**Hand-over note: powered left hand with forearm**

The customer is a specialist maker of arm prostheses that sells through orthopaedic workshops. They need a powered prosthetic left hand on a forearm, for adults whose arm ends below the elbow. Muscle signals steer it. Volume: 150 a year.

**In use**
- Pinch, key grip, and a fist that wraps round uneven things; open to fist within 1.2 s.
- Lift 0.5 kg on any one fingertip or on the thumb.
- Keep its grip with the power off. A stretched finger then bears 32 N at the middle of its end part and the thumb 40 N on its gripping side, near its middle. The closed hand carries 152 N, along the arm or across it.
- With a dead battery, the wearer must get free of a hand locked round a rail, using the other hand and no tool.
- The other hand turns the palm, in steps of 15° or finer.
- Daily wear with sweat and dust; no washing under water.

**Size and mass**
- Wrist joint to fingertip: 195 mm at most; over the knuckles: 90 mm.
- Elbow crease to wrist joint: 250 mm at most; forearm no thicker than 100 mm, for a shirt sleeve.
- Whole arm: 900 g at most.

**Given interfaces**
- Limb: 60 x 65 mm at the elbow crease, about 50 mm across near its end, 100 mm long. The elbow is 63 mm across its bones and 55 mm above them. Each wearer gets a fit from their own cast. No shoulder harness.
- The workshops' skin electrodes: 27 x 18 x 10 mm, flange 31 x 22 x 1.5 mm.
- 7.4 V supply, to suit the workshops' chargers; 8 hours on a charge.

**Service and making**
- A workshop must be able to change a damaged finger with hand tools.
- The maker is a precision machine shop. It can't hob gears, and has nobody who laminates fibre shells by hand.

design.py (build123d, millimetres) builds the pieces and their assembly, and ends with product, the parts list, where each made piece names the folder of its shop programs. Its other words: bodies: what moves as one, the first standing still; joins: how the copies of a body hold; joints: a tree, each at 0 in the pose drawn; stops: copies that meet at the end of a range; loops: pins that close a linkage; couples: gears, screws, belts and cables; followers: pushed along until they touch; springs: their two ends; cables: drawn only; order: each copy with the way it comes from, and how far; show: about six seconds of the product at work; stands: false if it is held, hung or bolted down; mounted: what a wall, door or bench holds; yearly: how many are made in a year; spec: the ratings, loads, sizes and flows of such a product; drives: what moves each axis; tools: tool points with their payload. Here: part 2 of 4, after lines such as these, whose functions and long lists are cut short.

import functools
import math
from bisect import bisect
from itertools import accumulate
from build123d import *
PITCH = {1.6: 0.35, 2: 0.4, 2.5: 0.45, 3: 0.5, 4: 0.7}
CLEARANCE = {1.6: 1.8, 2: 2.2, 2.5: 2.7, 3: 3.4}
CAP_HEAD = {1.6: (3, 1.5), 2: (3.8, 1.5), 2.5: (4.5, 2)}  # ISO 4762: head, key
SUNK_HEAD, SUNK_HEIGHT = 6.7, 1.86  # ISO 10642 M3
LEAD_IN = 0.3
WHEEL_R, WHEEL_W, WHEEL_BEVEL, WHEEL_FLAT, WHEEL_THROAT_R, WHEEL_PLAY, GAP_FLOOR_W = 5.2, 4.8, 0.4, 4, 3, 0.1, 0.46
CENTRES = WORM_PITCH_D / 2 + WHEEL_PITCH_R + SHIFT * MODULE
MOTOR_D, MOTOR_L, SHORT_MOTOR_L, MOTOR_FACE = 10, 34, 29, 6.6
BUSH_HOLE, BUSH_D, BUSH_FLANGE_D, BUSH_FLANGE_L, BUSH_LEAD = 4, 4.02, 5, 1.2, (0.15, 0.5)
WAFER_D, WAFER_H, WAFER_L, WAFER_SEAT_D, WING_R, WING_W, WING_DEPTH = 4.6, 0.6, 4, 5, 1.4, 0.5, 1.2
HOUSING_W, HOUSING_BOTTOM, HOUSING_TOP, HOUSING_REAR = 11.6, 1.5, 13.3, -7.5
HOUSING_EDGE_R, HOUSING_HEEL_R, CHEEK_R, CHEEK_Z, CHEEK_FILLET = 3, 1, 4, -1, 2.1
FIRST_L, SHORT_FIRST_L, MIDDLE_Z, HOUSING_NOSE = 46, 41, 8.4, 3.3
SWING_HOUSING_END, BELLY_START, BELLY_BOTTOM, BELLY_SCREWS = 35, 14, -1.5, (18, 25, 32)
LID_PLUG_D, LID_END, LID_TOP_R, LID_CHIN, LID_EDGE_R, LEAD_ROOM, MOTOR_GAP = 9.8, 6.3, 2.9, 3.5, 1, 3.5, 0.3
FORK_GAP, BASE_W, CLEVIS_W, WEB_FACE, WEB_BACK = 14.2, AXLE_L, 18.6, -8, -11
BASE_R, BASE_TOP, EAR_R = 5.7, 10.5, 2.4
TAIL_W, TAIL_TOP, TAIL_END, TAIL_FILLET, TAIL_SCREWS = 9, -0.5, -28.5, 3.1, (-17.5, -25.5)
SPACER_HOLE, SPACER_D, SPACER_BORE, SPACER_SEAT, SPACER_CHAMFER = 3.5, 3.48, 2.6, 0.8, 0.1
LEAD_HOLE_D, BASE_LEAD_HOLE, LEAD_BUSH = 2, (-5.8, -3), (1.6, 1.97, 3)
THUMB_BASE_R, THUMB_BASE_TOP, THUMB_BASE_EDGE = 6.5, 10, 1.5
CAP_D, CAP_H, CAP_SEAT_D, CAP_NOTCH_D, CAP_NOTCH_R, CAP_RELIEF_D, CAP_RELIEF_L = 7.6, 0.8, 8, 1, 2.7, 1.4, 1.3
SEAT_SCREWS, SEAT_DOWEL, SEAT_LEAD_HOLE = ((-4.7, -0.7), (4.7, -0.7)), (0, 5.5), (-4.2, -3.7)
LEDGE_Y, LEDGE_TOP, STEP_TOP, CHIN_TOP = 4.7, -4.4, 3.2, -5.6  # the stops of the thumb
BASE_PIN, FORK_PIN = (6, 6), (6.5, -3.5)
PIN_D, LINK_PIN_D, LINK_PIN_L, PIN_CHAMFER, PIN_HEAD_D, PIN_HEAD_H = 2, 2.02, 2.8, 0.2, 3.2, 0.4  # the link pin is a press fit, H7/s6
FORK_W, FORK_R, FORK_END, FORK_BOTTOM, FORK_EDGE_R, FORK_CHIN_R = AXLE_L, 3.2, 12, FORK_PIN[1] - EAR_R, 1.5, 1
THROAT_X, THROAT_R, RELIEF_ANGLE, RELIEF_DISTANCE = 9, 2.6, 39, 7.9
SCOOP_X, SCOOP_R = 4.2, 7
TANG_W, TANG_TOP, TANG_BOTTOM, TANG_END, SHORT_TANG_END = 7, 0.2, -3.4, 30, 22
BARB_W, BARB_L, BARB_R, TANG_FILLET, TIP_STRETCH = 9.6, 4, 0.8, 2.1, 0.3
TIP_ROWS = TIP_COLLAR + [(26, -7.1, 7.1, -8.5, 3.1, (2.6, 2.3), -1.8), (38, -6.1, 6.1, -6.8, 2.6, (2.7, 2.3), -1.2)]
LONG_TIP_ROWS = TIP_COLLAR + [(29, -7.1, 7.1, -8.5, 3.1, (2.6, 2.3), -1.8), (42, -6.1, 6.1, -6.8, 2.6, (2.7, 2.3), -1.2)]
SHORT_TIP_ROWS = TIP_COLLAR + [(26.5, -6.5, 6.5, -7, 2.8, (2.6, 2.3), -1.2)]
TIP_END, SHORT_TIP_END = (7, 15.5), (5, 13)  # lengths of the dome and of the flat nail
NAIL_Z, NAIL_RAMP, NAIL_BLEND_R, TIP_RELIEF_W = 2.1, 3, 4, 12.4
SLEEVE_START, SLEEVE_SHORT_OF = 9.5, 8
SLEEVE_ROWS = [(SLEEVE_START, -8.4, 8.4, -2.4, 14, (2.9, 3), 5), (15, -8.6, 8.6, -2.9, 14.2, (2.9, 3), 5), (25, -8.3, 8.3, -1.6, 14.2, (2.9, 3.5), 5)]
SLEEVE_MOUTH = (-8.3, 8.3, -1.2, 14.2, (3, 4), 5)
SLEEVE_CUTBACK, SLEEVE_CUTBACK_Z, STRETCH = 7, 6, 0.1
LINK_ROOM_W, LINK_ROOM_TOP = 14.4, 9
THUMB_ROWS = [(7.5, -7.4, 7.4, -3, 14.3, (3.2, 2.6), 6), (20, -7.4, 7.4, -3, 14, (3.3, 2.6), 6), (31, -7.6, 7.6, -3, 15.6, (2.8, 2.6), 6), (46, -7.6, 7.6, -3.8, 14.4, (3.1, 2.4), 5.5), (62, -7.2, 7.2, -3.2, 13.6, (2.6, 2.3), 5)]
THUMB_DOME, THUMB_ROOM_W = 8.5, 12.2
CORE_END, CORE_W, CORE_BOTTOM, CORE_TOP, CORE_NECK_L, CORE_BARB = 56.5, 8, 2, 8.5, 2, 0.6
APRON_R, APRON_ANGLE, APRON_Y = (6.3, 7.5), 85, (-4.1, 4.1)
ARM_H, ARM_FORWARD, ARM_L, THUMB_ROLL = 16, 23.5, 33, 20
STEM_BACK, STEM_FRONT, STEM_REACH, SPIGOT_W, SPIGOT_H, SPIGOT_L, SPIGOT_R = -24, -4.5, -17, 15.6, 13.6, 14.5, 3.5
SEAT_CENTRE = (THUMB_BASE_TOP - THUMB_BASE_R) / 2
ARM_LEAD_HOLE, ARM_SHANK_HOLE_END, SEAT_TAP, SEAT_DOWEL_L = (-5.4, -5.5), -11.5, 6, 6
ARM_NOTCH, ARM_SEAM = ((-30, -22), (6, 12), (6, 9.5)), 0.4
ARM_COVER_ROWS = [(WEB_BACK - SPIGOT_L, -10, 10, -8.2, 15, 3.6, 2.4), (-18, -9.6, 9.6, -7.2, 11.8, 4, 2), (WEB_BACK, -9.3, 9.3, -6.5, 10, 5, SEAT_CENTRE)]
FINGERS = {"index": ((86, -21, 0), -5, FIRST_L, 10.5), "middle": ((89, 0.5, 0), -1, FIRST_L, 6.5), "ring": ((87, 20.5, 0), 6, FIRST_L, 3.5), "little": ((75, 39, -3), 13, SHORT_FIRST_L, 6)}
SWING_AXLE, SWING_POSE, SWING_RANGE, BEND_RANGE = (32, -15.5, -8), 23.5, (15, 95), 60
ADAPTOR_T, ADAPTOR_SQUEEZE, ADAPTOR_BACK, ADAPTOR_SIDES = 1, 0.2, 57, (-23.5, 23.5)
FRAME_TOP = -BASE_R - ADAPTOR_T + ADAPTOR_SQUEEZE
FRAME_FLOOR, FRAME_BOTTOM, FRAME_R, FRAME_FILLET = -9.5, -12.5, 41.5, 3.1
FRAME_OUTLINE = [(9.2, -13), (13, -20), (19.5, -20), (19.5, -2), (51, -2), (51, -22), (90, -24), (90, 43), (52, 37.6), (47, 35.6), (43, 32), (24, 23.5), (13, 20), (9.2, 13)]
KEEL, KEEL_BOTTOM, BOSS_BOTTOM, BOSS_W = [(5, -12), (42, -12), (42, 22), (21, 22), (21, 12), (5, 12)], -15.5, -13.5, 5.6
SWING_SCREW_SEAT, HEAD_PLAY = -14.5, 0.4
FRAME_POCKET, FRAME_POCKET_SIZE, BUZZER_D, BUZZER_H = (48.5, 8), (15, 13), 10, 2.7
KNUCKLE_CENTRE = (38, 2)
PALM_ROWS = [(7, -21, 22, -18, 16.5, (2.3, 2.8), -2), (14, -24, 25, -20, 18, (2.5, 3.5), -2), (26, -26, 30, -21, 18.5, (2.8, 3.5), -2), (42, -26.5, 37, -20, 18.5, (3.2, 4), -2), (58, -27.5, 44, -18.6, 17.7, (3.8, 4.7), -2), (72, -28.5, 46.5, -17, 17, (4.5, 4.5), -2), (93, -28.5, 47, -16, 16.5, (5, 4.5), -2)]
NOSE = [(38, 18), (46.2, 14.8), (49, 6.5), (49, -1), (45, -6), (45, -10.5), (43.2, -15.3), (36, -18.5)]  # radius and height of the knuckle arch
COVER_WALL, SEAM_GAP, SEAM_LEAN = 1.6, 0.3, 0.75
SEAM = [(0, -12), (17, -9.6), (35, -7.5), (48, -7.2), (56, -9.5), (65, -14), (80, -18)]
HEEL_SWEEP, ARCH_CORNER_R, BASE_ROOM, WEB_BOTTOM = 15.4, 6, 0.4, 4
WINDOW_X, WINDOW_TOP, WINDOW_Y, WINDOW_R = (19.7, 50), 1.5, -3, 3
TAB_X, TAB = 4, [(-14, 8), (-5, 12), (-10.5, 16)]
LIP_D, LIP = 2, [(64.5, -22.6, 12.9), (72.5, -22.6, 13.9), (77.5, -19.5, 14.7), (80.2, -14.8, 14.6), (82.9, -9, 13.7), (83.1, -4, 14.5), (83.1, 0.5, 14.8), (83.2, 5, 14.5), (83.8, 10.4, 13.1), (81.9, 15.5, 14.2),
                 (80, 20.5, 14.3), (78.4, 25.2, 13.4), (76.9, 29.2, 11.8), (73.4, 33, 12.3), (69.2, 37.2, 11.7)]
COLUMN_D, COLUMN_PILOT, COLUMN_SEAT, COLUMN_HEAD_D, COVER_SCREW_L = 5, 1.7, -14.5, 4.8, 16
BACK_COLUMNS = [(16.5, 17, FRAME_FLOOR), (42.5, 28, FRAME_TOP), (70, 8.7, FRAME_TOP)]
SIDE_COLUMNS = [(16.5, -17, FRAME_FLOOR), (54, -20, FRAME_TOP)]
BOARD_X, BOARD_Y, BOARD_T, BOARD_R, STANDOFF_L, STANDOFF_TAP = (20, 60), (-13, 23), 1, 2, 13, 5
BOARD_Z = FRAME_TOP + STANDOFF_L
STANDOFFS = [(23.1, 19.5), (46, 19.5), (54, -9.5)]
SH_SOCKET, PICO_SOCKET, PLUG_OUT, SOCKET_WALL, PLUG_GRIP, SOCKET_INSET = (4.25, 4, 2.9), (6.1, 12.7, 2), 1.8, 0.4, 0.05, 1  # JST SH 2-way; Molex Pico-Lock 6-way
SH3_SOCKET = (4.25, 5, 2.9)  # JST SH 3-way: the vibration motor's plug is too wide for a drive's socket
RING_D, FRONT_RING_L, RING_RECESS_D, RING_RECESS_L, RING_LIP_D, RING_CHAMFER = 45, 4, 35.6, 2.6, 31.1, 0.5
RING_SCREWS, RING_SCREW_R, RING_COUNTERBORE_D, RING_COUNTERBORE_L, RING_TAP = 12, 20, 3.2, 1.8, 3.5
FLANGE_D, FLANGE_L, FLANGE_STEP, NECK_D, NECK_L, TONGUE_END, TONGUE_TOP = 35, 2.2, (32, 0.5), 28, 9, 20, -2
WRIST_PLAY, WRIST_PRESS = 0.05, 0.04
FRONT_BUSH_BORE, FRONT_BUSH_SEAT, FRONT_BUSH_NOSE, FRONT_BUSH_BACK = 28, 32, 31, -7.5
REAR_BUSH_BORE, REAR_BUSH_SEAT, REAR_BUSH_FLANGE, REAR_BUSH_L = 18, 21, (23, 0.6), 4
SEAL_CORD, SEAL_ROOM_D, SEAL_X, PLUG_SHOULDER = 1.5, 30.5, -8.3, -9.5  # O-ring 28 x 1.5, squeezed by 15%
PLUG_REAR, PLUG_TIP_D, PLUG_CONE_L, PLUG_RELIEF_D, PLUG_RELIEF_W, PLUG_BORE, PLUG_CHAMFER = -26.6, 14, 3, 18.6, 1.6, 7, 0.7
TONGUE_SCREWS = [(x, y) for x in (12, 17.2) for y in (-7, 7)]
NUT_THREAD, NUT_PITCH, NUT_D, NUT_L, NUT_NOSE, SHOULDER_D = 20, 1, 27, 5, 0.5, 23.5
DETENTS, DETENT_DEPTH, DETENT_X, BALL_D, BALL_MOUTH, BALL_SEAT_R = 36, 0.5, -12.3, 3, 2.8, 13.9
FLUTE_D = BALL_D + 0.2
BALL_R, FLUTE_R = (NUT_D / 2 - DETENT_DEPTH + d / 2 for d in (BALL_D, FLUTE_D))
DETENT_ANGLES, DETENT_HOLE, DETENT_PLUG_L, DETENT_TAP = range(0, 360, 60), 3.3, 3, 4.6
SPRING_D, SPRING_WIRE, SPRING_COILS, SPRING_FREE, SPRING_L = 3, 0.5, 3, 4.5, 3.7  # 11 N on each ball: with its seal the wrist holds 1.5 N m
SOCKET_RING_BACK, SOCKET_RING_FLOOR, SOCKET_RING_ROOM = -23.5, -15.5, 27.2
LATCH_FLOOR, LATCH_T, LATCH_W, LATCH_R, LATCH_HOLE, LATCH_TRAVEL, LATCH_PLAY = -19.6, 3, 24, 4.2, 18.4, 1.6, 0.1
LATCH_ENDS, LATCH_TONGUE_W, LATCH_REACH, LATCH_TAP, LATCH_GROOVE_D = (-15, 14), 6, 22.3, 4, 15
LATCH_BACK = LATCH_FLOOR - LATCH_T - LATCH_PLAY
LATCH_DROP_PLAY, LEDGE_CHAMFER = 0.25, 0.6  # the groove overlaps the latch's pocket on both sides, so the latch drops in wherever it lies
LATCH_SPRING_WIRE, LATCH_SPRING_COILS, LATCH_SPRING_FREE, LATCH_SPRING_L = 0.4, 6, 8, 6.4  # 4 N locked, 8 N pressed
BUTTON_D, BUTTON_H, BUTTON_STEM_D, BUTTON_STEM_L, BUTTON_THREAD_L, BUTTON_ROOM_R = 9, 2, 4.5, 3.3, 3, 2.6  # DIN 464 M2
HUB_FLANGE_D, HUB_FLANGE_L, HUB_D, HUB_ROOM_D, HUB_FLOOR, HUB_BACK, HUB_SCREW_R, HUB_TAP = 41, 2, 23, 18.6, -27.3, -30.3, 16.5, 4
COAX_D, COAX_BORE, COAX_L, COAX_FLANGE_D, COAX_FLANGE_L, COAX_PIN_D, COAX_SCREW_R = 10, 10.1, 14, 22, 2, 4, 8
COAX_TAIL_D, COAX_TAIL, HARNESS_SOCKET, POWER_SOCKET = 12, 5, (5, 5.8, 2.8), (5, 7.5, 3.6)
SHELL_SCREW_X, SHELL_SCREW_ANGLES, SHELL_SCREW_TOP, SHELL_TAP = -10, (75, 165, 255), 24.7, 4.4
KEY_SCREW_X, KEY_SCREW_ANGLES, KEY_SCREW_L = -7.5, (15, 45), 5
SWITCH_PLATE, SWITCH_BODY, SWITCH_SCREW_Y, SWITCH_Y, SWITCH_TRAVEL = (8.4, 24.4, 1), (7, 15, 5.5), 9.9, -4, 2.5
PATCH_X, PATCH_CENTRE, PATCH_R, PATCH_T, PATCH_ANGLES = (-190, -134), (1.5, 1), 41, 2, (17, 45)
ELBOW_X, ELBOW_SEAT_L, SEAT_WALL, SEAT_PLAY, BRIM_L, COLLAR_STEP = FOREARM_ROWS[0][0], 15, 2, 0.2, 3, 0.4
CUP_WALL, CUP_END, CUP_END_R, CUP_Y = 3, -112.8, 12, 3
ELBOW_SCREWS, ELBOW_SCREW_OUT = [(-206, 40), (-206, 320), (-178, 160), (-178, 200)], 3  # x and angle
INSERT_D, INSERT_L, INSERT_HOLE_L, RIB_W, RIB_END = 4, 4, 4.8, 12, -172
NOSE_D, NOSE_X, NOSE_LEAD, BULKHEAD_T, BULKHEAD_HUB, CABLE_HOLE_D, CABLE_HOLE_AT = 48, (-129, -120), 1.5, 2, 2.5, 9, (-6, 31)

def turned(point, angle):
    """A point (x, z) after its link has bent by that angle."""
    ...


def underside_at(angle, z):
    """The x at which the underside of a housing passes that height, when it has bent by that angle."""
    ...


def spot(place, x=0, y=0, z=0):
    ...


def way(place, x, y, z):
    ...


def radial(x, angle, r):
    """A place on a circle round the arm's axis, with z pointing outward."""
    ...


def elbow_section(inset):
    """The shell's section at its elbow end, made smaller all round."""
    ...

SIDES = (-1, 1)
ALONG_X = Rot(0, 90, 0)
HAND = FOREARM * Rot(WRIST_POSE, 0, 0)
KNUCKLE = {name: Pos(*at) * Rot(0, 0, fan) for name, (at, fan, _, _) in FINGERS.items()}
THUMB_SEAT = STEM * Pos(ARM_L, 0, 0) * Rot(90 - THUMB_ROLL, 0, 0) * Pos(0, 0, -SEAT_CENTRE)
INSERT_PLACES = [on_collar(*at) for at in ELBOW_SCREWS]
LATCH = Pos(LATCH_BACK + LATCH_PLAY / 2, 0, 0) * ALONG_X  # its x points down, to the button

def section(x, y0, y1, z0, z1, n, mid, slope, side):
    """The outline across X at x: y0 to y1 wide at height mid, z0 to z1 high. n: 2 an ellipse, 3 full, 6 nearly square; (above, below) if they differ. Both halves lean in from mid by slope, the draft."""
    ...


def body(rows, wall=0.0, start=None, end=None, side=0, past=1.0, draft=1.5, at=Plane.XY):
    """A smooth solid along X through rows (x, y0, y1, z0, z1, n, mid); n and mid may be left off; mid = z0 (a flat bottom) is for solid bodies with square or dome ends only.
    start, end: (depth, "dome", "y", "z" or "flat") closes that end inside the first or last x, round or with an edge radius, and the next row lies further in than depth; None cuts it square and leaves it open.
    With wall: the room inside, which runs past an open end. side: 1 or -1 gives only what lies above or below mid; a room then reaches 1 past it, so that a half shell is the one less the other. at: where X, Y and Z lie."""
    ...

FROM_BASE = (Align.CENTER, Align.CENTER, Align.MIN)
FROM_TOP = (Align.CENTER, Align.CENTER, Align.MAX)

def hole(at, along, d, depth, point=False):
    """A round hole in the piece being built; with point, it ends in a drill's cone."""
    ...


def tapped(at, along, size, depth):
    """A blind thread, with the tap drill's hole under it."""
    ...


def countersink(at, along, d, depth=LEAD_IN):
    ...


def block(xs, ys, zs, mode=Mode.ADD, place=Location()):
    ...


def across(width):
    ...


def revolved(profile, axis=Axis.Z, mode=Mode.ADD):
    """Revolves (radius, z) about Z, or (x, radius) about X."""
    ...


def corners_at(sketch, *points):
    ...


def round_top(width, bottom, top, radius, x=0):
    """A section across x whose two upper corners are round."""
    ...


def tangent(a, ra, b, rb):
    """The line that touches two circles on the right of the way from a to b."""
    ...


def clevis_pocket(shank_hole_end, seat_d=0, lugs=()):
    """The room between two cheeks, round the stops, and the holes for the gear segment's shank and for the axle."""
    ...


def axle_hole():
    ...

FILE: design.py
def motor_plug(length, motor):
    """The spigot of a lid or core: it keeps the motor from backing out, leaves room for its lead, and is pinned across."""
    rear = MOTOR_FACE + motor + MOTOR_GAP - length
    with Locations(Pos(rear, 0, CENTRES - MIDDLE_Z) * ALONG_X):
        Cylinder(LID_PLUG_D / 2, HOUSING_NOSE - rear, align=FROM_BASE)
    block((rear, rear + LEAD_ROOM), across(HOUSING_W), (-MIDDLE_Z, 0), Mode.SUBTRACT)
    hole((0, -HOUSING_W / 2, 0), (0, 1, 0), BUSH_HOLE, HOUSING_W)


def make_lid():
    """The rounded knuckle at the end of a housing, clear of which the fork's bridge swings. Origin: the middle axle."""
    top, bottom = HOUSING_TOP - MIDDLE_Z, HOUSING_BOTTOM - MIDDLE_Z
    with BuildPart() as lid:
        extrude(round_top(HOUSING_W, bottom, top, HOUSING_EDGE_R, HOUSING_NOSE), amount=LID_END - HOUSING_NOSE)
        face = lid.faces().sort_by(Axis.X)[-1]
        fillet([e for e in face.edges() if e.center().Z > bottom + 1], LID_TOP_R)
        with BuildSketch(Plane.XZ):
            Polygon((HOUSING_NOSE + LID_EDGE_R, bottom), (LID_END + 1, bottom), (LID_END + 1, bottom + LID_CHIN + 1), align=None)
        extrude(amount=HOUSING_W, both=True, mode=Mode.SUBTRACT)
        motor_plug(FIRST_L, MOTOR_L)
    return lid.part


RELIEF = Rot(0, -RELIEF_ANGLE, 0) * Pos(RELIEF_DISTANCE, 0, 0)  # the face that comes to lie under the housing in a fist


def tang_plan(tang_end, under=0.0):
    """The blade that carries the fingertip, whose square barb keeps the tip on; with under, the narrower pocket for it"""
    barb, neck, head = tang_end - BARB_L, TANG_W / 2 - under, BARB_W / 2 - under
    half = [(THROAT_X, FORK_GAP / 2), (FORK_END, FORK_GAP / 2), (FORK_END, neck), (barb, neck), (barb, head), (barb + 1, head), (tang_end, neck - 1)]
    with BuildSketch(Plane.XY.offset(TANG_BOTTOM)) as plan:
        Polygon(*[(x, -y) for x, y in half], *half[::-1], align=None)
        for x, radius in ((FORK_END, TANG_FILLET), (barb, BARB_R)):
            fillet(corners_at(plan, *[(x, s * neck) for s in SIDES]), radius)
    return plan.sketch


def fork_side():
    under = tangent((0, 0), FORK_R, FORK_PIN, EAR_R)
    with BuildSketch(Plane.XZ) as side:
        with BuildLine():
            Polyline((FORK_PIN[0], FORK_BOTTOM), (FORK_END, FORK_BOTTOM), (FORK_END, FORK_R), (0, FORK_R))
            ThreePointArc((0, FORK_R), (-FORK_R, 0), under[0])
            Line(*under)
            RadiusArc(under[1], (FORK_PIN[0], FORK_BOTTOM), -EAR_R)
        make_face()
    return side.sketch


def fork(tang_end):
    with BuildPart() as part:
        extrude(fork_side(), amount=FORK_W / 2, both=True)
        with BuildSketch(Plane.YZ.offset(FORK_END)) as end:
            with Locations((0, FORK_R)):
                Rectangle(FORK_W, FORK_R - FORK_BOTTOM, align=(Align.CENTER, Align.MAX))
            fillet(end.vertices().group_by(Axis.Y)[-1], FORK_EDGE_R)
            fillet(end.vertices().group_by(Axis.Y)[0], FORK_CHIN_R)
        extrude(amount=-2 * FORK_END, mode=Mode.INTERSECT)
        extrude(tang_plan(tang_end), amount=TANG_TOP - TANG_BOTTOM)
        with BuildSketch(Plane.XY.offset(FORK_BOTTOM)):
            RectangleRounded(2 * THROAT_X, FORK_GAP, THROAT_R)
        extrude(amount=FORK_W, mode=Mode.SUBTRACT)
        block((-20, 0), across(FORK_GAP), across(40), Mode.SUBTRACT, RELIEF)
        with Locations((SCOOP_X, 0, FORK_R)):
            Cone(0, SCOOP_R, SCOOP_R, align=FROM_TOP, mode=Mode.SUBTRACT)
        axle_hole()
        hole((FORK_PIN[0], -FORK_W / 2, FORK_PIN[1]), (0, 1, 0), PIN_D, FORK_W)
    return part.part


def make_fork():
    return fork(TANG_END)


def make_short_fork():
    return fork(SHORT_TANG_END)


def tip_skin(rows, dome, nail):
    end = rows[-1][0]
    with BuildPart() as skin:
        add(body(rows, end=(dome, "dome"), draft=0))
        with BuildSketch(Plane.XZ) as flat:
            Polygon(root := (end - nail + NAIL_RAMP, NAIL_Z), (end + 1, NAIL_Z - 0.4), (end + 1, 2 * NAIL_Z), (end - nail, 2 * NAIL_Z), align=None)
            fillet(corners_at(flat, root), NAIL_BLEND_R)
        extrude(amount=FORK_W, both=True, mode=Mode.SUBTRACT)
    return skin.part


def tip_room(tang_end):
    """The pocket that is stretched over the tang, and the relief for the housing"""
    with BuildPart() as room:
        extrude(tang_plan(tang_end, TIP_STRETCH), amount=TANG_TOP - TANG_BOTTOM)
        block((-20, 0), across(TIP_RELIEF_W), across(40), place=RELIEF)
    return room.part


TIPS = {"fingertip": (TIP_ROWS, TIP_END, TANG_END), "long": (LONG_TIP_ROWS, TIP_END, TANG_END), "short": (SHORT_TIP_ROWS, SHORT_TIP_END, SHORT_TANG_END)}


def fingertip(rows, ending, tang_end):
    with BuildPart() as tip:
        add(tip_skin(rows, *ending))
        add(tip_room(tang_end), mode=Mode.SUBTRACT)
    return tip.part


def make_fingertip():
    return fingertip(*TIPS["fingertip"])


def make_long_fingertip():
    return fingertip(*TIPS["long"])


def make_short_fingertip():
    return fingertip(*TIPS["short"])


def sleeve_skin(length):
    end = length - SLEEVE_SHORT_OF
    with BuildPart() as skin:
        add(body([*SLEEVE_ROWS, (end, *SLEEVE_MOUTH)], draft=0))
        with BuildSketch(Plane.XZ):  # room for the fork in a fist
            Polygon((end + 1, SLEEVE_CUTBACK_Z + 1), (end - 2 * SLEEVE_CUTBACK, SLEEVE_CUTBACK_Z - 2 * SLEEVE_CUTBACK), (end + 1, SLEEVE_CUTBACK_Z - 2 * SLEEVE_CUTBACK), align=None)
        extrude(amount=FORK_W, both=True, mode=Mode.SUBTRACT)
    return skin.part


def cover_room(width, start, end, links):
    """The inside of a sleeve or thumb cover: stretched over the housing, where it covers the lead's groove."""
    bottom = HOUSING_BOTTOM + STRETCH
    with BuildPart() as room:
        extrude(round_top(width, bottom, HOUSING_TOP - STRETCH, HOUSING_EDGE_R, start), amount=end - start)
        if links:
            extrude(round_top(LINK_ROOM_W, bottom, LINK_ROOM_TOP, 0.6, start), amount=end - start)
    return room.part


def sleeve_room(length):
    return cover_room(HOUSING_W - 2 * STRETCH, CHEEK_R, length, links=True)


def sleeve(length):
    with BuildPart() as part:
        add(sleeve_skin(length))
        add(sleeve_room(length), mode=Mode.SUBTRACT)
    return part.part


def make_sleeve():
    return sleeve(FIRST_L)


def make_short_sleeve():
    return sleeve(SHORT_FIRST_L)


def make_adaptor():
    with BuildPart() as pad:
        with BuildSketch() as outline:
            with Locations(KNUCKLE_CENTRE):
                Circle(FRAME_R)
            with Locations((ADAPTOR_BACK, ADAPTOR_SIDES[0])):
                Rectangle(FRAME_R, ADAPTOR_SIDES[1] - ADAPTOR_SIDES[0], align=Align.MIN, mode=Mode.INTERSECT)
            fillet(outline.vertices(), 2)
            with Locations(*[(p.X, p.Y) for finger in ("index", "middle", "ring") for p in finger_seats(finger)]):
                Circle(SPACER_HOLE / 2, mode=Mode.SUBTRACT)
            with Locations(BACK_COLUMNS[-1][:2]):
                Circle(COLUMN_D / 2 + 0.5, mode=Mode.SUBTRACT)
        extrude(amount=ADAPTOR_T)
    return pad.part


def make_little_adaptor():
    with BuildPart() as pad:
        with BuildSketch():
            with Locations(((TAIL_END + WEB_BACK) / 2, 0)):
                Rectangle(WEB_BACK - TAIL_END, TAIL_W)
            with Locations(tuple(spot(KNUCKLE["little"].inverse(), *KNUCKLE_CENTRE))[:2]):
                Circle(FRAME_R, mode=Mode.INTERSECT)
            fillet(vertices(), 1)
            with Locations(*[(x, 0) for x in TAIL_SCREWS]):
                Circle(SPACER_HOLE / 2, mode=Mode.SUBTRACT)
        extrude(amount=ADAPTOR_T)
    return pad.part


# ---- Thumb

# The stops on which a housing's underside lands: a step in the arm (swung open), a chin under its gear segment (swung in), and a ledge in the base (bent)
SWING_STEP = underside_at(SWING_RANGE[0], STEP_TOP)
ARM_LUGS = [((WEB_FACE, SWING_STEP), across(FORK_GAP), (-20, STEP_TOP)), ((WEB_FACE, underside_at(SWING_RANGE[1], -ARM_H / 2)), across(WHEEL_W), (-20, CHIN_TOP))]
THUMB_LUGS = [((WEB_FACE, underside_at(BEND_RANGE, LEDGE_TOP)), (LEDGE_Y, FORK_GAP / 2), (-20, LEDGE_TOP))]


def arm_side():
    """The thumb arm from the side, before its stem is cut."""
    with BuildSketch(Plane.XZ) as side:
        with BuildLine():
            Polyline((0, ARM_H / 2), (STEM_BACK, ARM_H / 2), (STEM_BACK, -ARM_H / 2), (0, -ARM_H / 2))
            ThreePointArc((0, -ARM_H / 2), (ARM_H / 2, 0), (0, ARM_H / 2))
        make_face()
    return side.sketch


def seat_section(grow=0.0):
    with BuildSketch(Plane(THUMB_SEAT * Pos(WEB_BACK, 0, SEAT_CENTRE) * ALONG_X)) as outline:
        RectangleRounded(SPIGOT_H + 2 * grow, SPIGOT_W + 2 * grow, SPIGOT_R + grow)
    return outline.sketch


def arm_lead_hole():
    """Where the thumb's lead enters the arm's seat, and where it comes out beside the chin."""
    return spot(THUMB_SEAT, WEB_BACK, *SEAT_LEAD_HOLE), Vector(SWING_STEP, *ARM_LEAD_HOLE)


def make_thumb_arm():
    back = way(THUMB_SEAT, -1, 0, 0)
    with BuildPart() as arm:
        extrude(arm_side(), amount=CLEVIS_W / 2, both=True)
        block((STEM_BACK, STEM_FRONT), (STEM_REACH, 0), across(ARM_H))
        block((WEB_BACK, 20), across(60), across(60), Mode.SUBTRACT, THUMB_SEAT)
        extrude(seat_section(ARM_H) - seat_section(), amount=SPIGOT_L, dir=back, mode=Mode.SUBTRACT)
        clevis_pocket(ARM_SHANK_HOLE_END, WAFER_SEAT_D, ARM_LUGS)
        for y, z in SEAT_SCREWS:
            tapped(spot(THUMB_SEAT, WEB_BACK, y, z), back, 2, SEAT_TAP)
        hole(spot(THUMB_SEAT, WEB_BACK, *SEAT_DOWEL), back, PIN_D, SEAT_DOWEL_L - 1, point=True)
        start, end = arm_lead_hole()
        hole(start - (end - start).normalized(), end - start, LEAD_HOLE_D, (end - start).length + 2)
    return arm.part


def make_arm_cover():
    """Slides over the stem and is trapped by the thumb base."""
    with BuildPart() as skin:
        add(body(ARM_COVER_ROWS, draft=0))
        chamfer(skin.faces().sort_by(Axis.X)[-1].edges(), ARM_SEAM)
    with BuildPart() as cover:
        add(skin.part.moved(THUMB_SEAT))
        block((WEB_FACE - BASE_ROOM, 30), across(80), across(80), Mode.SUBTRACT)
        block(*ARM_NOTCH, Mode.SUBTRACT, THUMB_SEAT)
        extrude(seat_section(0.25), amount=SPIGOT_L, dir=way(THUMB_SEAT, -1, 0, 0), mode=Mode.SUBTRACT)
    return cover.part


def thumb_base_side():
    shoulder = THUMB_BASE_R - THUMB_BASE_TOP
    with BuildSketch(Plane.XZ) as side:
        with BuildLine():
            Polyline((shoulder, THUMB_BASE_TOP), (WEB_BACK, THUMB_BASE_TOP), (WEB_BACK, -THUMB_BASE_R), (0, -THUMB_BASE_R))
            RadiusArc((0, -THUMB_BASE_R), (THUMB_BASE_R, 0), -THUMB_BASE_R)
            RadiusArc((THUMB_BASE_R, 0), (shoulder, THUMB_BASE_TOP), -THUMB_BASE_TOP)
        make_face()
    return side.sketch


def make_thumb_base():
    with BuildPart() as base:
        extrude(thumb_base_side(), amount=CLEVIS_W / 2, both=True)
        fillet([e for face in base.faces().filter_by(Plane.XZ) for e in face.edges() if e.center().X > WEB_BACK + 1], THUMB_BASE_EDGE)
        clevis_pocket(WEB_BACK, CAP_SEAT_D, THUMB_LUGS)
        for (y, z), d in (*[(at, CLEARANCE[2]) for at in SEAT_SCREWS], (SEAT_DOWEL, PIN_D), (SEAT_LEAD_HOLE, LEAD_HOLE_D)):
            hole((WEB_FACE, y, z), (-1, 0, 0), d, WEB_FACE - WEB_BACK)
    return base.part


def make_joint_cap():
    """A flat disc that screws into the thumb's axle, turned with a pin key."""
    with BuildPart() as cap:
        revolved([(0, -WAFER_L), (0.75, -WAFER_L), (1, 0.25 - WAFER_L), (1, -CAP_RELIEF_L), (CAP_RELIEF_D / 2, -CAP_RELIEF_L), (CAP_RELIEF_D / 2, 0), (CAP_D / 2, 0), (CAP_D / 2, CAP_H), (0, CAP_H)])
        with Locations((0, 0, CAP_H)), PolarLocations(CAP_NOTCH_R, 2):
            Cylinder(CAP_NOTCH_D / 2, CAP_H, align=FROM_TOP, mode=Mode.SUBTRACT)
    return cap.part


def core_section(x, width, bottom, top):
    with BuildSketch(Plane.YZ.offset(x)) as outline:
        with Locations((0, (bottom + top) / 2)):
            RectangleRounded(width, top - bottom, 2.5)
    return outline.sketch


def core_nose():
    """A neck and a tapered head, whose shoulder keeps the cover on"""
    root, width, top = FIRST_L + HOUSING_NOSE, HOUSING_W - 1, HOUSING_TOP - 1
    with BuildPart() as nose:
        extrude(core_section(root, width - 2 * CORE_BARB, CORE_BOTTOM + CORE_BARB, top - CORE_BARB), amount=CORE_NECK_L)
        loft([core_section(root + CORE_NECK_L, width, CORE_BOTTOM, top), core_section(CORE_END, CORE_W, CORE_BOTTOM, CORE_TOP)])
    return nose.part


def make_thumb_core():
    """Closes the thumb's housing and carries the pad. Origin: its cross pin"""
    with BuildPart() as core:
        add(core_nose().moved(Pos(-FIRST_L, 0, -MIDDLE_Z)))
        motor_plug(FIRST_L, MOTOR_L)
    return core.part


def thumb_skin():
    with BuildPart() as skin:
        add(body(THUMB_ROWS, end=(THUMB_DOME, "dome"), draft=0))
        with BuildSketch(Plane.XZ.offset(-APRON_Y[1])):  # an apron over the gear segment
            Circle(APRON_R[1])
            Rectangle(THUMB_ROWS[0][0] + 1, 2 * HOUSING_BOTTOM, align=(Align.MIN, Align.CENTER))
            Circle(APRON_R[0], mode=Mode.SUBTRACT)
            Polygon((0, 0), turned((20, 0), APRON_ANGLE), (20, 0), align=None, mode=Mode.INTERSECT)
        extrude(amount=APRON_Y[1] - APRON_Y[0])
    return skin.part


def thumb_room():
    with BuildPart() as room:
        add(cover_room(THUMB_ROOM_W, -FIRST_L, FIRST_L + HOUSING_NOSE, links=False))
        add(core_nose())
    return room.part


def make_thumb_cover():
    with BuildPart() as cover:
        add(thumb_skin())
        add(thumb_room(), mode=Mode.SUBTRACT)
    return cover.part


# ---- Palm

def frame_screws():
    """The screws that pass through the frame: places, hole, and for a sunk head its counterbore and the height of its seat."""
    return [(TONGUE_SCREWS, CLEARANCE[2.5], CAP_HEAD[2.5][0] + HEAD_PLAY, FRAME_BOTTOM), ([(SWING_AXLE[0], SWING_AXLE[1] + x) for x in BELLY_SCREWS], CLEARANCE[2], CAP_HEAD[2][0] + HEAD_PLAY, SWING_SCREW_SEAT),
            ([(x, y) for x, y, _ in BACK_COLUMNS + SIDE_COLUMNS], 2.5, None, None)]


def finger_seats(finger):
    """Where the spacers of a finger enter the frame."""
    return [spot(KNUCKLE[finger], x, 0, FRAME_TOP) for x in TAIL_SCREWS]


def frame_outline(z=FRAME_BOTTOM):
    with BuildSketch(Plane.XY.offset(z)) as outline:
        Polygon(*FRAME_OUTLINE, align=None)
        with Locations(KNUCKLE_CENTRE):
            Circle(FRAME_R, mode=Mode.INTERSECT)
        fillet(outline.vertices(), FRAME_FILLET)
    return outline.sketch


def frame_floors():
    """The lowered seats of the wrist's tongue, the swing drive, the vibration motor and the little finger."""
    with BuildSketch(Plane.XY.offset(FRAME_FLOOR)) as floors:
        Rectangle(2 * TONGUE_END + 0.4, 2 * FRAME_R)
        with Locations((SWING_AXLE[0], 0)):
            Rectangle(HOUSING_W + 0.2, 2 * FRAME_R)
        with Locations(FRAME_POCKET):
            RectangleRounded(*FRAME_POCKET_SIZE, FRAME_FILLET)
        with Locations(Pos(*FINGERS["little"][0][:2]) * Rot(0, 0, FINGERS["little"][1]) * Pos(TAIL_END - 1, -BASE_W / 2 - 1)):
            RectangleRounded(FRAME_R, FRAME_R, FRAME_FILLET, align=Align.MIN)
    return floors.sketch


def frame_ribs():
    """Under the plate: the keel that carries the fingers' moment through the neck, and a boss for the little finger's threads."""
    with BuildSketch(Plane.XY.offset(KEEL_BOTTOM)) as keel:
        Polygon(*KEEL, align=None)
        fillet(keel.vertices(), FRAME_FILLET)
    with BuildSketch(Plane.XY.offset(BOSS_BOTTOM)) as boss:
        front, rear = (tuple(at)[:2] for at in finger_seats("little"))
        SlotCenterPoint(((front[0] + rear[0]) / 2, (front[1] + rear[1]) / 2), front, BOSS_W)
    return keel.sketch, boss.sketch


def make_frame():
    """The plate that carries the fingers, the swing drive and the board. 128 N on four open fingers bend its neck with 170 MPa"""
    depth = FRAME_TOP - KEEL_BOTTOM
    with BuildPart() as frame:
        extrude(frame_outline(), amount=FRAME_TOP - FRAME_BOTTOM)
        for rib, bottom in zip(frame_ribs(), (KEEL_BOTTOM, BOSS_BOTTOM)):
            extrude(rib, amount=FRAME_BOTTOM - bottom)
        extrude(frame_outline(KEEL_BOTTOM), amount=depth, mode=Mode.INTERSECT)
        extrude(frame_floors(), amount=FRAME_TOP - FRAME_FLOOR, mode=Mode.SUBTRACT)
        for at in (at for finger in FINGERS for at in finger_seats(finger)):
            hole(at, (0, 0, -1), 2.5, depth)
            hole(at, (0, 0, -1), SPACER_HOLE, SPACER_SEAT)
        for x, y in STANDOFFS:
            hole((x, y, FRAME_TOP), (0, 0, -1), 2, STANDOFF_TAP)
            hole((x, y, FRAME_TOP), (0, 0, -1), 2 - PITCH[2], depth)
        for places, d, head, seat in frame_screws():
            for x, y in places:
                hole((x, y, FRAME_TOP), (0, 0, -1), d, depth)
                if head:
                    hole((x, y, seat), (0, 0, -1), head, depth)
    return frame.part


@functools.cache
def palm(wall=0.0):
    """The skin of the palm, or with a wall the room in it: a loft that ends in the arch of the knuckles."""
    p = [(r - wall, z - math.copysign(wall, z) * (k in (0, 1, 6, 7)) * 0.7) for k, (r, z) in enumerate(NOSE)]
    with BuildPart() as skin:
        with BuildSketch(Plane((*KNUCKLE_CENTRE, 0), (-1, 0, 0), (0, 1, 0))):
            with BuildLine():
                ThreePointArc(*p[:3])
                Polyline(*p[2:6])
                ThreePointArc(*p[5:])
                Polyline(p[-1], (p[-1][0], -30), (0, -30), (0, 30), (p[0][0], 30), p[0])
            make_face()
        revolve(axis=Axis((*KNUCKLE_CENTRE, 0), (0, 0, 1)))
        add(body(PALM_ROWS, wall, draft=0), mode=Mode.INTERSECT)
        if wall:
            block((0, PALM_ROWS[0][0] + wall), across(80), across(80), Mode.SUBTRACT)
    return skin.part

@functools.cache
def palm_shell():
    """The wall of the palm, with the openings for the wrist, the fingers and the thumb."""
    back, width = WEB_BACK - BASE_ROOM, BASE_W + 2 * BASE_ROOM
    with BuildPart() as shell:
        add(palm())
        with BuildLine() as crest:  # the raised lip that runs over the knuckles and dips between them
            Spline(*LIP)
        with BuildSketch(Plane(crest.line @ 0, z_dir=crest.line % 0)):
            Circle(LIP_D / 2)
        sweep(path=crest.line)
        add(palm(COVER_WALL), mode=Mode.SUBTRACT)
        with BuildSketch(Plane.YZ.offset(TAB_X)):
            Polygon(*TAB, align=None)
        extrude(amount=PALM_ROWS[0][0] + 1 - TAB_X)
        hole((0, 0, 0), (1, 0, 0), NECK_D + 0.6, NECK_L + 1)
        for place in KNUCKLE.values():
            block((back, 30), across(width + 6), (-BASE_R - 0.5, WEB_BOTTOM), Mode.SUBTRACT, place)
            arch = revolve(round_top(width, 0, HEEL_SWEEP, ARCH_CORNER_R), Axis.Y, 180, mode=Mode.PRIVATE)
            add(arch.moved(place * Rot(0, -90, 0)), mode=Mode.SUBTRACT)
        for finger, s in (("index", -1), ("little", 1)):
            block((back, 30), (0, s * 20), (-BASE_R - 0.5, BASE_TOP + BASE_ROOM), Mode.SUBTRACT, KNUCKLE[finger])
            block((TAIL_END, 0), across(TAIL_W + 2 * BASE_ROOM), (FRAME_TOP - BASE_ROOM, 0), Mode.SUBTRACT, KNUCKLE[finger])
        with BuildPart(mode=Mode.SUBTRACT):
            block(WINDOW_X, (-40, WINDOW_Y), (-40, WINDOW_TOP))
            fillet(edges(), WINDOW_R)
    return shell.part


def thumb_side(shift):
    """All that lies on the thumb's side of the seam."""
    with BuildPart() as side:
        with BuildSketch():
            with BuildLine():
                seam = Spline(*[(x, y + shift) for x, y in SEAM])
                Polyline(seam @ 1, (SEAM[-1][0], -50), (SEAM[0][0], -50), seam @ 0)
            make_face()
        extrude(amount=30, dir=Vector(0, -SEAM_LEAN, 1), both=True)
    return side.part


def columns(places, top):
    with BuildPart() as posts:
        for x, y, z in places:
            with Locations((x, y, z)):
                Cylinder(COLUMN_D / 2, top - z, align=FROM_BASE)
        add(palm(COVER_WALL / 2), mode=Mode.INTERSECT)
    return posts.part


def column_pilots(places):
    for x, y, z in places:
        hole((x, y, z), (0, 0, 1), COLUMN_PILOT, COLUMN_SEAT + COVER_SCREW_L + 1.5 - z)


def make_back_cover():
    with BuildPart() as cover:
        add(palm_shell())
        block((0, 100), across(120), (-30, 0), Mode.SUBTRACT)
        add(thumb_side(SEAM_GAP / 2), mode=Mode.SUBTRACT)
        add(columns(BACK_COLUMNS, 30))
        column_pilots(BACK_COLUMNS)
    return cover.part


def make_side_cover():
    with BuildPart() as ribs:
        for x, y, _ in SIDE_COLUMNS:
            block((x - 1, x + 1), (y - 15, y), (1, 6))
        add(palm(COVER_WALL / 2), mode=Mode.INTERSECT)
    with BuildPart() as cover:
        add(palm_shell())
        block((0, 100), across(120), (-30, 0), Mode.SUBTRACT)
        add(thumb_side(-SEAM_GAP / 2), mode=Mode.INTERSECT)
        add(ribs.part)
        add(columns(SIDE_COLUMNS, 6))
        column_pilots(SIDE_COLUMNS)
    return cover.part


def make_palm_cover():
    places = BACK_COLUMNS + SIDE_COLUMNS
    with BuildPart() as seats:
        with Locations(*[(x, y, FRAME_BOTTOM) for x, y, _ in places]):
            Cylinder(COLUMN_HEAD_D / 2 + 1.2, 15, align=FROM_TOP)
        add(palm(COVER_WALL / 2), mode=Mode.INTERSECT)
    with BuildPart() as cover:
        add(palm_shell())
        block((0, 100), across(120), (0, 30), Mode.SUBTRACT)
        add(seats.part)
        for x, y, _ in places:
            hole((x, y, FRAME_BOTTOM), (0, 0, -1), 2.6, 15)
            hole((x, y, COLUMN_SEAT), (0, 0, -1), COLUMN_HEAD_D, 15)
    return cover.part


def make_board():
    with BuildPart() as board:
        with BuildSketch():
            with Locations((BOARD_X[0], BOARD_Y[0])):
                RectangleRounded(BOARD_X[1] - BOARD_X[0], BOARD_Y[1] - BOARD_Y[0], BOARD_R, align=Align.MIN)
            with Locations(*STANDOFFS):
                Circle(CLEARANCE[2] / 2, mode=Mode.SUBTRACT)
        extrude(amount=BOARD_T)
    return board.part


def socket_place(x, y, angle):
    """The middle of a socket's mouth, on the board, with x pointing out of it."""
    return HAND * Pos(x, y, BOARD_Z + BOARD_T) * Rot(0, 0, angle) * Pos(-SOCKET_INSET, 0, 0)


def plug_pocket(size, place=Location()):
    length, width, height = size
    block((1 - length, 0), across(width - 2 * SOCKET_WALL), (SOCKET_WALL, height - SOCKET_WALL), Mode.SUBTRACT, place)


def board_socket(size):
    length, width, height = size
    with BuildPart() as socket:
        block((-length, 0), across(width), (0, height))
        plug_pocket(size)
    return socket.part


def keyed_plug(size):
    length, width, height = size
    with BuildPart() as plug:
        block((1 - length, PLUG_OUT), across(width - 2 * SOCKET_WALL + PLUG_GRIP), (SOCKET_WALL, height - SOCKET_WALL))
        block((PLUG_OUT - 0.8, PLUG_OUT), across(width + 0.6), (SOCKET_WALL, height - SOCKET_WALL))
    return plug.part


def make_motor_socket():
    return board_socket(SH_SOCKET)


def make_motor_plug():
    return keyed_plug(SH_SOCKET)


def make_vibration_socket():
    return board_socket(SH3_SOCKET)


def make_vibration_plug():
    return keyed_plug(SH3_SOCKET)


def make_supply_socket():
    return board_socket(PICO_SOCKET)


def make_supply_plug():
    return keyed_plug(PICO_SOCKET)


def make_harness_plug():
    return keyed_plug(HARNESS_SOCKET)


def make_power_plug():
    return keyed_plug(POWER_SOCKET)


def make_standoff():
    with BuildPart() as standoff:
        with BuildSketch():
            RegularPolygon(2, 6, major_radius=False, rotation=30)
        extrude(amount=STANDOFF_L)
        Cylinder(1, 4, align=FROM_TOP)
        hole((0, 0, STANDOFF_L), (0, 0, -1), 2, 6)
    return standoff.part


def make_vibration_motor():
    with BuildPart() as motor:
        Cylinder(BUZZER_D / 2, BUZZER_H, align=FROM_BASE)
    return motor.part


# ---- Wrist

def plug_profile():
    """From the cone that pushes the latch aside, over rear journal, thread and front journal, to the flange: x and radius"""
    rear, front, crest, nut = (REAR_BUSH_BORE - WRIST_PLAY) / 2, (FRONT_BUSH_BORE - WRIST_PLAY) / 2, NUT_THREAD / 2, PLUG_SHOULDER - NUT_L
    return [(PLUG_REAR, PLUG_TIP_D / 2), (PLUG_REAR + PLUG_CONE_L, rear), (nut, rear), (nut, crest - PLUG_CHAMFER), (nut + PLUG_CHAMFER, crest), (PLUG_SHOULDER, crest),
            (PLUG_SHOULDER, front - LEAD_IN), (PLUG_SHOULDER + 2 * LEAD_IN, front), (-FLANGE_L, front), (-FLANGE_L, FLANGE_D / 2)]


def neck_profile():
    step_d, step_l = FLANGE_STEP
    return [(-LEAD_IN, FLANGE_D / 2), (0, FLANGE_D / 2 - LEAD_IN), (0, step_d / 2), (step_l, step_d / 2), (step_l, NECK_D / 2), (TONGUE_END - RING_CHAMFER, NECK_D / 2), (TONGUE_END, NECK_D / 2 - RING_CHAMFER)]


PLUG_GROOVES = {"groove for the latch": (LATCH_GROOVE_D, (LATCH_BACK - LATCH_DROP_PLAY, LATCH_FLOOR + LATCH_DROP_PLAY)), "thread relief": (PLUG_RELIEF_D, (PLUG_SHOULDER - PLUG_RELIEF_W, PLUG_SHOULDER))}


def make_wrist_plug():
    with BuildPart() as plug:
        revolved([(PLUG_REAR, COAX_BORE / 2), *plug_profile(), *neck_profile(), (TONGUE_END, PLUG_BORE / 2), (PLUG_REAR + COAX_L, PLUG_BORE / 2), (PLUG_REAR + COAX_L, COAX_BORE / 2)], Axis.X)
        for d, (x0, x1) in PLUG_GROOVES.values():
            revolved([(x0, d / 2), (x1, d / 2), (x1, FLANGE_D / 2), (x0, FLANGE_D / 2)], Axis.X, Mode.SUBTRACT)
        for zs in ((TONGUE_TOP, NECK_D), (-NECK_D, FRAME_FLOOR)):  # the tongue for the frame
            block((NECK_L, TONGUE_END), across(FLANGE_D), zs, Mode.SUBTRACT)
        for x, y in TONGUE_SCREWS:
            hole((x, y, FRAME_FLOOR), (0, 0, 1), 2.5, TONGUE_TOP - FRAME_FLOOR)
    return plug.part


def ring_screws():
    return [spot(radial(0, 360 * k / RING_SCREWS, RING_SCREW_R)) for k in range(RING_SCREWS)]


def make_front_ring():
    with BuildPart() as ring:
        revolved([(-FRONT_RING_L, RING_LIP_D / 2), (-FRONT_RING_L, RING_D / 2), (-RING_CHAMFER, RING_D / 2), (0, RING_D / 2 - RING_CHAMFER), (0, RING_RECESS_D / 2), (-RING_RECESS_L, RING_RECESS_D / 2), (-RING_RECESS_L, RING_LIP_D / 2)], Axis.X)
        for at in ring_screws():
            hole(at, (-1, 0, 0), CLEARANCE[1.6], FRONT_RING_L)
            hole(at, (-1, 0, 0), RING_COUNTERBORE_D, RING_COUNTERBORE_L)
    return ring.part


def ring_radial_holes():
    """The blind M3 holes round the socket ring."""
    return [radial(x, angle, RING_D / 2) for x, angles in ((SHELL_SCREW_X, SHELL_SCREW_ANGLES), (KEY_SCREW_X, KEY_SCREW_ANGLES)) for angle in angles]


def socket_ring_bore():
    """From the front: the seat of the front bush, the rooms of the seal and the detent nut, and the seat of the rear bush: x and radius.
    The ledge behind the seal is chamfered clear of the plug's shoulder, so that only the bronze takes thrust."""
    front, seat, seal, room, rear = -FRONT_RING_L, FRONT_BUSH_SEAT / 2, SEAL_ROOM_D / 2, SOCKET_RING_ROOM / 2, REAR_BUSH_SEAT / 2
    return [(front, seat + LEAD_IN), (front - LEAD_IN, seat), (FRONT_BUSH_BACK, seat), (FRONT_BUSH_BACK, seal), (PLUG_SHOULDER, seal), (PLUG_SHOULDER, room + LEDGE_CHAMFER), (PLUG_SHOULDER - LEDGE_CHAMFER, room),
            (SOCKET_RING_FLOOR, room), (SOCKET_RING_FLOOR, rear), (LATCH_BACK, rear)]


def latch_plan(travel=0.0, play=0.0, reach=LATCH_REACH):
    """The latch with its tongue; with travel and play, the pocket in which it slides."""
    with BuildSketch() as plan:
        with Locations((LATCH_ENDS[0] - travel, 0)):
            RectangleRounded(LATCH_ENDS[1] - LATCH_ENDS[0] + travel, LATCH_W + 2 * play, LATCH_R, align=(Align.MIN, Align.CENTER))
        Rectangle(reach, LATCH_TONGUE_W + 2 * play, align=(Align.MIN, Align.CENTER))
    return plan.sketch


def latch_pocket():
    return Pos(LATCH_FLOOR, 0, 0) * ALONG_X * latch_plan(LATCH_TRAVEL, 2 * LATCH_PLAY, RING_D)


def button_room():
    """The floor of the notch in the ring's rim in which the button's stem moves"""
    with BuildSketch(Plane(LATCH * Pos(0, 0, (LATCH_T + BUTTON_STEM_D) / 2 + LEAD_IN))) as floor:
        with Locations((LATCH_REACH - LATCH_TRAVEL - RING_CHAMFER, 0)):
            RectangleRounded(BUTTON_D, LATCH_TONGUE_W + 4 * LATCH_PLAY, BUTTON_ROOM_R, align=(Align.MIN, Align.CENTER))
    return floor.sketch


BALL_HOLE_L = RING_D / 2 - BALL_SEAT_R - 0.3 * (DETENT_HOLE - BALL_MOUTH)  # the drill's cone keeps the ball in when the hand is off


def make_socket_ring():
    """The housing of the quick-disconnect wrist"""
    r = RING_D / 2
    with BuildPart() as ring:
        revolved([*socket_ring_bore(), (LATCH_BACK, HUB_FLANGE_D / 2), (SOCKET_RING_BACK, HUB_FLANGE_D / 2), (SOCKET_RING_BACK, r - RING_CHAMFER), (SOCKET_RING_BACK + RING_CHAMFER, r), (-FRONT_RING_L, r)], Axis.X)
        for floor in (latch_pocket(), button_room()):
            extrude(floor, amount=2 * LATCH_T, dir=(-1, 0, 0), mode=Mode.SUBTRACT)
        for at in ring_screws():
            tapped(at + Vector(-FRONT_RING_L, 0, 0), (-1, 0, 0), 1.6, RING_TAP)
        for place in ring_radial_holes():
            tapped(spot(place), way(place, 0, 0, -1), 3, SHELL_TAP)
        for place in (radial(DETENT_X, angle, r) for angle in DETENT_ANGLES):
            hole(spot(place), way(place, 0, 0, -1), BALL_MOUTH, r / 2)
            hole(spot(place), way(place, 0, 0, -1), DETENT_HOLE, BALL_HOLE_L, point=True)
            hole(spot(place), way(place, 0, 0, -1), 4, DETENT_TAP)
        for s in SIDES:
            tapped((LATCH_BACK, s * HUB_SCREW_R, 0), (1, 0, 0), 2, HUB_TAP)
    return ring.part


def make_front_bush():
    """The front journal's bearing; its nose centres the front ring and takes the thrust of the hand"""
    bore, seat, nose, face = FRONT_BUSH_BORE / 2, (FRONT_BUSH_SEAT + WRIST_PRESS) / 2, FRONT_BUSH_NOSE / 2, -FLANGE_L - WRIST_PLAY
    with BuildPart() as bush:
        revolved([(FRONT_BUSH_BACK, bore), (FRONT_BUSH_BACK, seat - LEAD_IN), (FRONT_BUSH_BACK + LEAD_IN, seat), (-FRONT_RING_L, seat), (-FRONT_RING_L, nose), (face, nose), (face, bore + LEAD_IN), (face - LEAD_IN, bore)], Axis.X)
    return bush.part


def make_rear_bush():
    """The rear journal's bearing, 12 mm behind the front one: 20 N m on the hand press it with 20 MPa"""
    bore, seat, flange = REAR_BUSH_BORE / 2, (REAR_BUSH_SEAT + WRIST_PRESS) / 2, REAR_BUSH_FLANGE[0] / 2
    back, face = SOCKET_RING_FLOOR - REAR_BUSH_L, SOCKET_RING_FLOOR + REAR_BUSH_FLANGE[1]
    with BuildPart() as bush:
        revolved([(back, bore), (back, seat - LEAD_IN), (back + LEAD_IN, seat), (SOCKET_RING_FLOOR, seat), (SOCKET_RING_FLOOR, flange), (face, flange), (face, bore + LEAD_IN), (face - LEAD_IN, bore)], Axis.X)
    return bush.part


def make_wrist_seal():
    with BuildPart() as seal:
        Torus((FRONT_BUSH_BORE + SEAL_CORD) / 2, SEAL_CORD / 2)
    return seal.part


def latch_outline():
    with BuildSketch() as outline:
        add(latch_plan())
        with Locations((LATCH_TRAVEL, 0)):
            Circle(LATCH_HOLE / 2, mode=Mode.SUBTRACT)
        with Locations((LATCH_ENDS[0] - LATCH_TRAVEL, 0)):
            Rectangle(LATCH_SPRING_L, SPRING_D + 0.2, align=(Align.MIN, Align.CENTER), mode=Mode.SUBTRACT)
    return outline.sketch


def make_latch():
    """Its hole stands off centre, with one edge in the plug's groove; the button centres it, and the hand pulls off"""
    with BuildPart() as latch:
        extrude(latch_outline(), amount=LATCH_T)
        tapped((LATCH_REACH, 0, LATCH_T / 2), (-1, 0, 0), 2, LATCH_TAP)
    return latch.part


def make_latch_spring():
    return tube(SPRING_D - 2 * LATCH_SPRING_WIRE, SPRING_D, LATCH_SPRING_L)


def make_release_button():
    with BuildPart() as button:
        Cylinder(1, BUTTON_THREAD_L, align=FROM_TOP)
        Cylinder(BUTTON_STEM_D / 2, BUTTON_STEM_L, align=FROM_BASE)
        with Locations((0, 0, BUTTON_STEM_L)):
            Cylinder(BUTTON_D / 2, BUTTON_H, align=FROM_BASE)
        chamfer(button.edges().filter_by(GeomType.CIRCLE).group_by(SortBy.RADIUS)[-1], LEAD_IN)
    return button.part


def make_latch_cover():
    """Closes the latch's pocket and carries the coaxial plug"""
    flange, back = (HUB_FLANGE_D - WRIST_PLAY) / 2, LATCH_BACK - HUB_FLANGE_L
    with BuildPart() as cover:
        revolved([(HUB_BACK, COAX_BORE / 2), (HUB_BACK, HUB_D / 2), (back, HUB_D / 2), (back, flange), (LATCH_BACK - LEAD_IN, flange), (LATCH_BACK, flange - LEAD_IN), (LATCH_BACK, HUB_ROOM_D / 2), (HUB_FLOOR, HUB_ROOM_D / 2), (HUB_FLOOR, COAX_BORE / 2)], Axis.X)
        for s in SIDES:
            hole((back, s * HUB_SCREW_R, 0), (1, 0, 0), CLEARANCE[2], HUB_FLANGE_L)
            hole((HUB_BACK, s * COAX_SCREW_R, 0), (1, 0, 0), 2, HUB_FLOOR - HUB_BACK)
    return cover.part


def fluted_outline():
    with BuildSketch() as outline:
        Circle(NUT_D / 2)
        with PolarLocations(FLUTE_R, DETENTS):
            Circle(FLUTE_D / 2, mode=Mode.SUBTRACT)
    return outline.sketch


def make_detent_nut():
    """Locked on the plug, M20 x 1. Its flutes adjoin, so that the balls always lie in one"""
    r = NUT_D / 2
    with BuildPart() as nut:
        revolved([(NUT_THREAD / 2, -NUT_L), (r - PLUG_CHAMFER, -NUT_L), (r, PLUG_CHAMFER - NUT_L), (r, -NUT_NOSE), (SHOULDER_D / 2, -NUT_NOSE), (SHOULDER_D / 2, 0), (NUT_THREAD / 2, 0)])
        extrude(fluted_outline(), amount=-NUT_L, mode=Mode.INTERSECT)
    return nut.part


def tube(inner, outer, length):
    with BuildPart() as part:
        Cylinder(outer / 2, length, align=FROM_BASE)
        Hole(inner / 2)
    return part.part


def make_detent_spring():
    return tube(SPRING_D - 2 * SPRING_WIRE, SPRING_D, SPRING_L)


def make_detent_ball():
    with BuildPart() as ball:
        Sphere(BALL_D / 2)
    return ball.part


def downward_socket(x, y, z, size):
    return Pos(x, y, z) * ALONG_X * Pos(0, 0, -size[2] / 2)


# The power plugs are larger than the electrodes', so that they can't be swapped
ELECTRODE_SOCKETS = [downward_socket(s * (POWER_SOCKET[2] + HARNESS_SOCKET[2]) / 2, 0, -COAX_FLANGE_L - COAX_TAIL, HARNESS_SOCKET) for s in SIDES]
COAX_POWER_SOCKET = downward_socket(0, 0, -COAX_FLANGE_L - COAX_TAIL, POWER_SOCKET)
BATTERY_SOCKET = downward_socket(-1.5, -3.2, -SWITCH_BODY[2], POWER_SOCKET)


def make_coax_plug():
    """The forearm's half of the four-pole coaxial connector, which turns and parts with the hand; z = 0 on the latch cover's back."""
    with BuildPart() as plug:
        floor = HUB_FLOOR - HUB_BACK
        revolved([(0, -COAX_FLANGE_L - COAX_TAIL), (COAX_TAIL_D / 2, -COAX_FLANGE_L - COAX_TAIL), (COAX_TAIL_D / 2, -COAX_FLANGE_L), (COAX_FLANGE_D / 2, -COAX_FLANGE_L), (COAX_FLANGE_D / 2, 0), (COAX_D / 2, 0), (COAX_D / 2, floor),
                  (COAX_PIN_D / 2, floor), (COAX_PIN_D / 2, COAX_L - 1), (COAX_PIN_D / 2 - 0.5, COAX_L), (0, COAX_L)])
        for s in SIDES:
            hole((0, s * COAX_SCREW_R, 0), (0, 0, -1), CLEARANCE[2], COAX_FLANGE_L)
        for place in ELECTRODE_SOCKETS:
            plug_pocket(HARNESS_SOCKET, place)
        plug_pocket(POWER_SOCKET, COAX_POWER_SOCKET)
    return plug.part


def make_coax_bushing():
    with BuildPart() as bushing:
        Cylinder(COAX_D / 2, COAX_L, align=FROM_BASE)
        hole((0, 0, 0), (0, 0, 1), COAX_PIN_D + 0.1, COAX_L - 3)
    return bushing.part


# ---- Forearm

def patch_section(inner, outer, spare=0.0):
    """A strip of the cylinder on which the patch lies."""
    with BuildSketch(Plane.YZ.offset(PATCH_X[0] - spare)) as strip:
        with Locations(PATCH_CENTRE):
            Circle(outer)
            Circle(inner, mode=Mode.SUBTRACT)
            angles = [math.radians(a + s * spare) for a, s in zip(PATCH_ANGLES, SIDES)]
            Polygon((0, 0), *[(2 * outer * math.sin(a), 2 * outer * math.cos(a)) for a in angles[::-1]], align=None, mode=Mode.INTERSECT)
    return strip.sketch


def sunk_screw_hole(place, depth):
    """A countersunk M3 hole whose head ends at that place."""
    hole(spot(place), way(place, 0, 0, 1), SUNK_HEAD + 0.2, 5)
    hole(spot(place), way(place, 0, 0, -1), CLEARANCE[3], depth)
    countersink(spot(place), way(place, 0, 0, -1), CLEARANCE[3], (SUNK_HEAD - CLEARANCE[3]) / 2)


def elbow_face(inset):
    return Face(section(ELBOW_X, *elbow_section(inset), 0, 0))


def screw_ribs(low, high):
    """Under the two lower screws, socket and shell each have a rib that carries the collar's oval forward"""
    with BuildPart() as ribs:
        for (x, _), place in zip(ELBOW_SCREWS[2:], INSERT_PLACES[2:]):
            block((ELBOW_X + ELBOW_SEAT_L - 1 - x, RIB_END - x), across(RIB_W), (low, high), place=place)
    return ribs.part


def bulkhead():
    """The ring in which the socket's nose sits. With the collar, 80 mm behind it, it takes the arm's moment as a couple: 42 N m are 525 N, or 1 MPa, on each"""
    (x0, x1), bore = NOSE_X, NOSE_D / 2 + SEAT_PLAY
    plate, hub = (x0 + x1 - BULKHEAD_T) / 2, bore + BULKHEAD_HUB
    with BuildPart() as ring:
        revolved([(x0, bore + NOSE_LEAD), (x0 + NOSE_LEAD, bore), (x1, bore), (x1, hub), (plate + BULKHEAD_T, hub), (plate + BULKHEAD_T, 60), (plate, 60), (plate, hub), (x0, hub)], Axis.X)
        for s in SIDES:
            hole((x0, CABLE_HOLE_AT[0] - CUP_Y, s * CABLE_HOLE_AT[1]), (1, 0, 0), CABLE_HOLE_D, x1 - x0)
    return ring.part.moved(Pos(0, CUP_Y, 0))
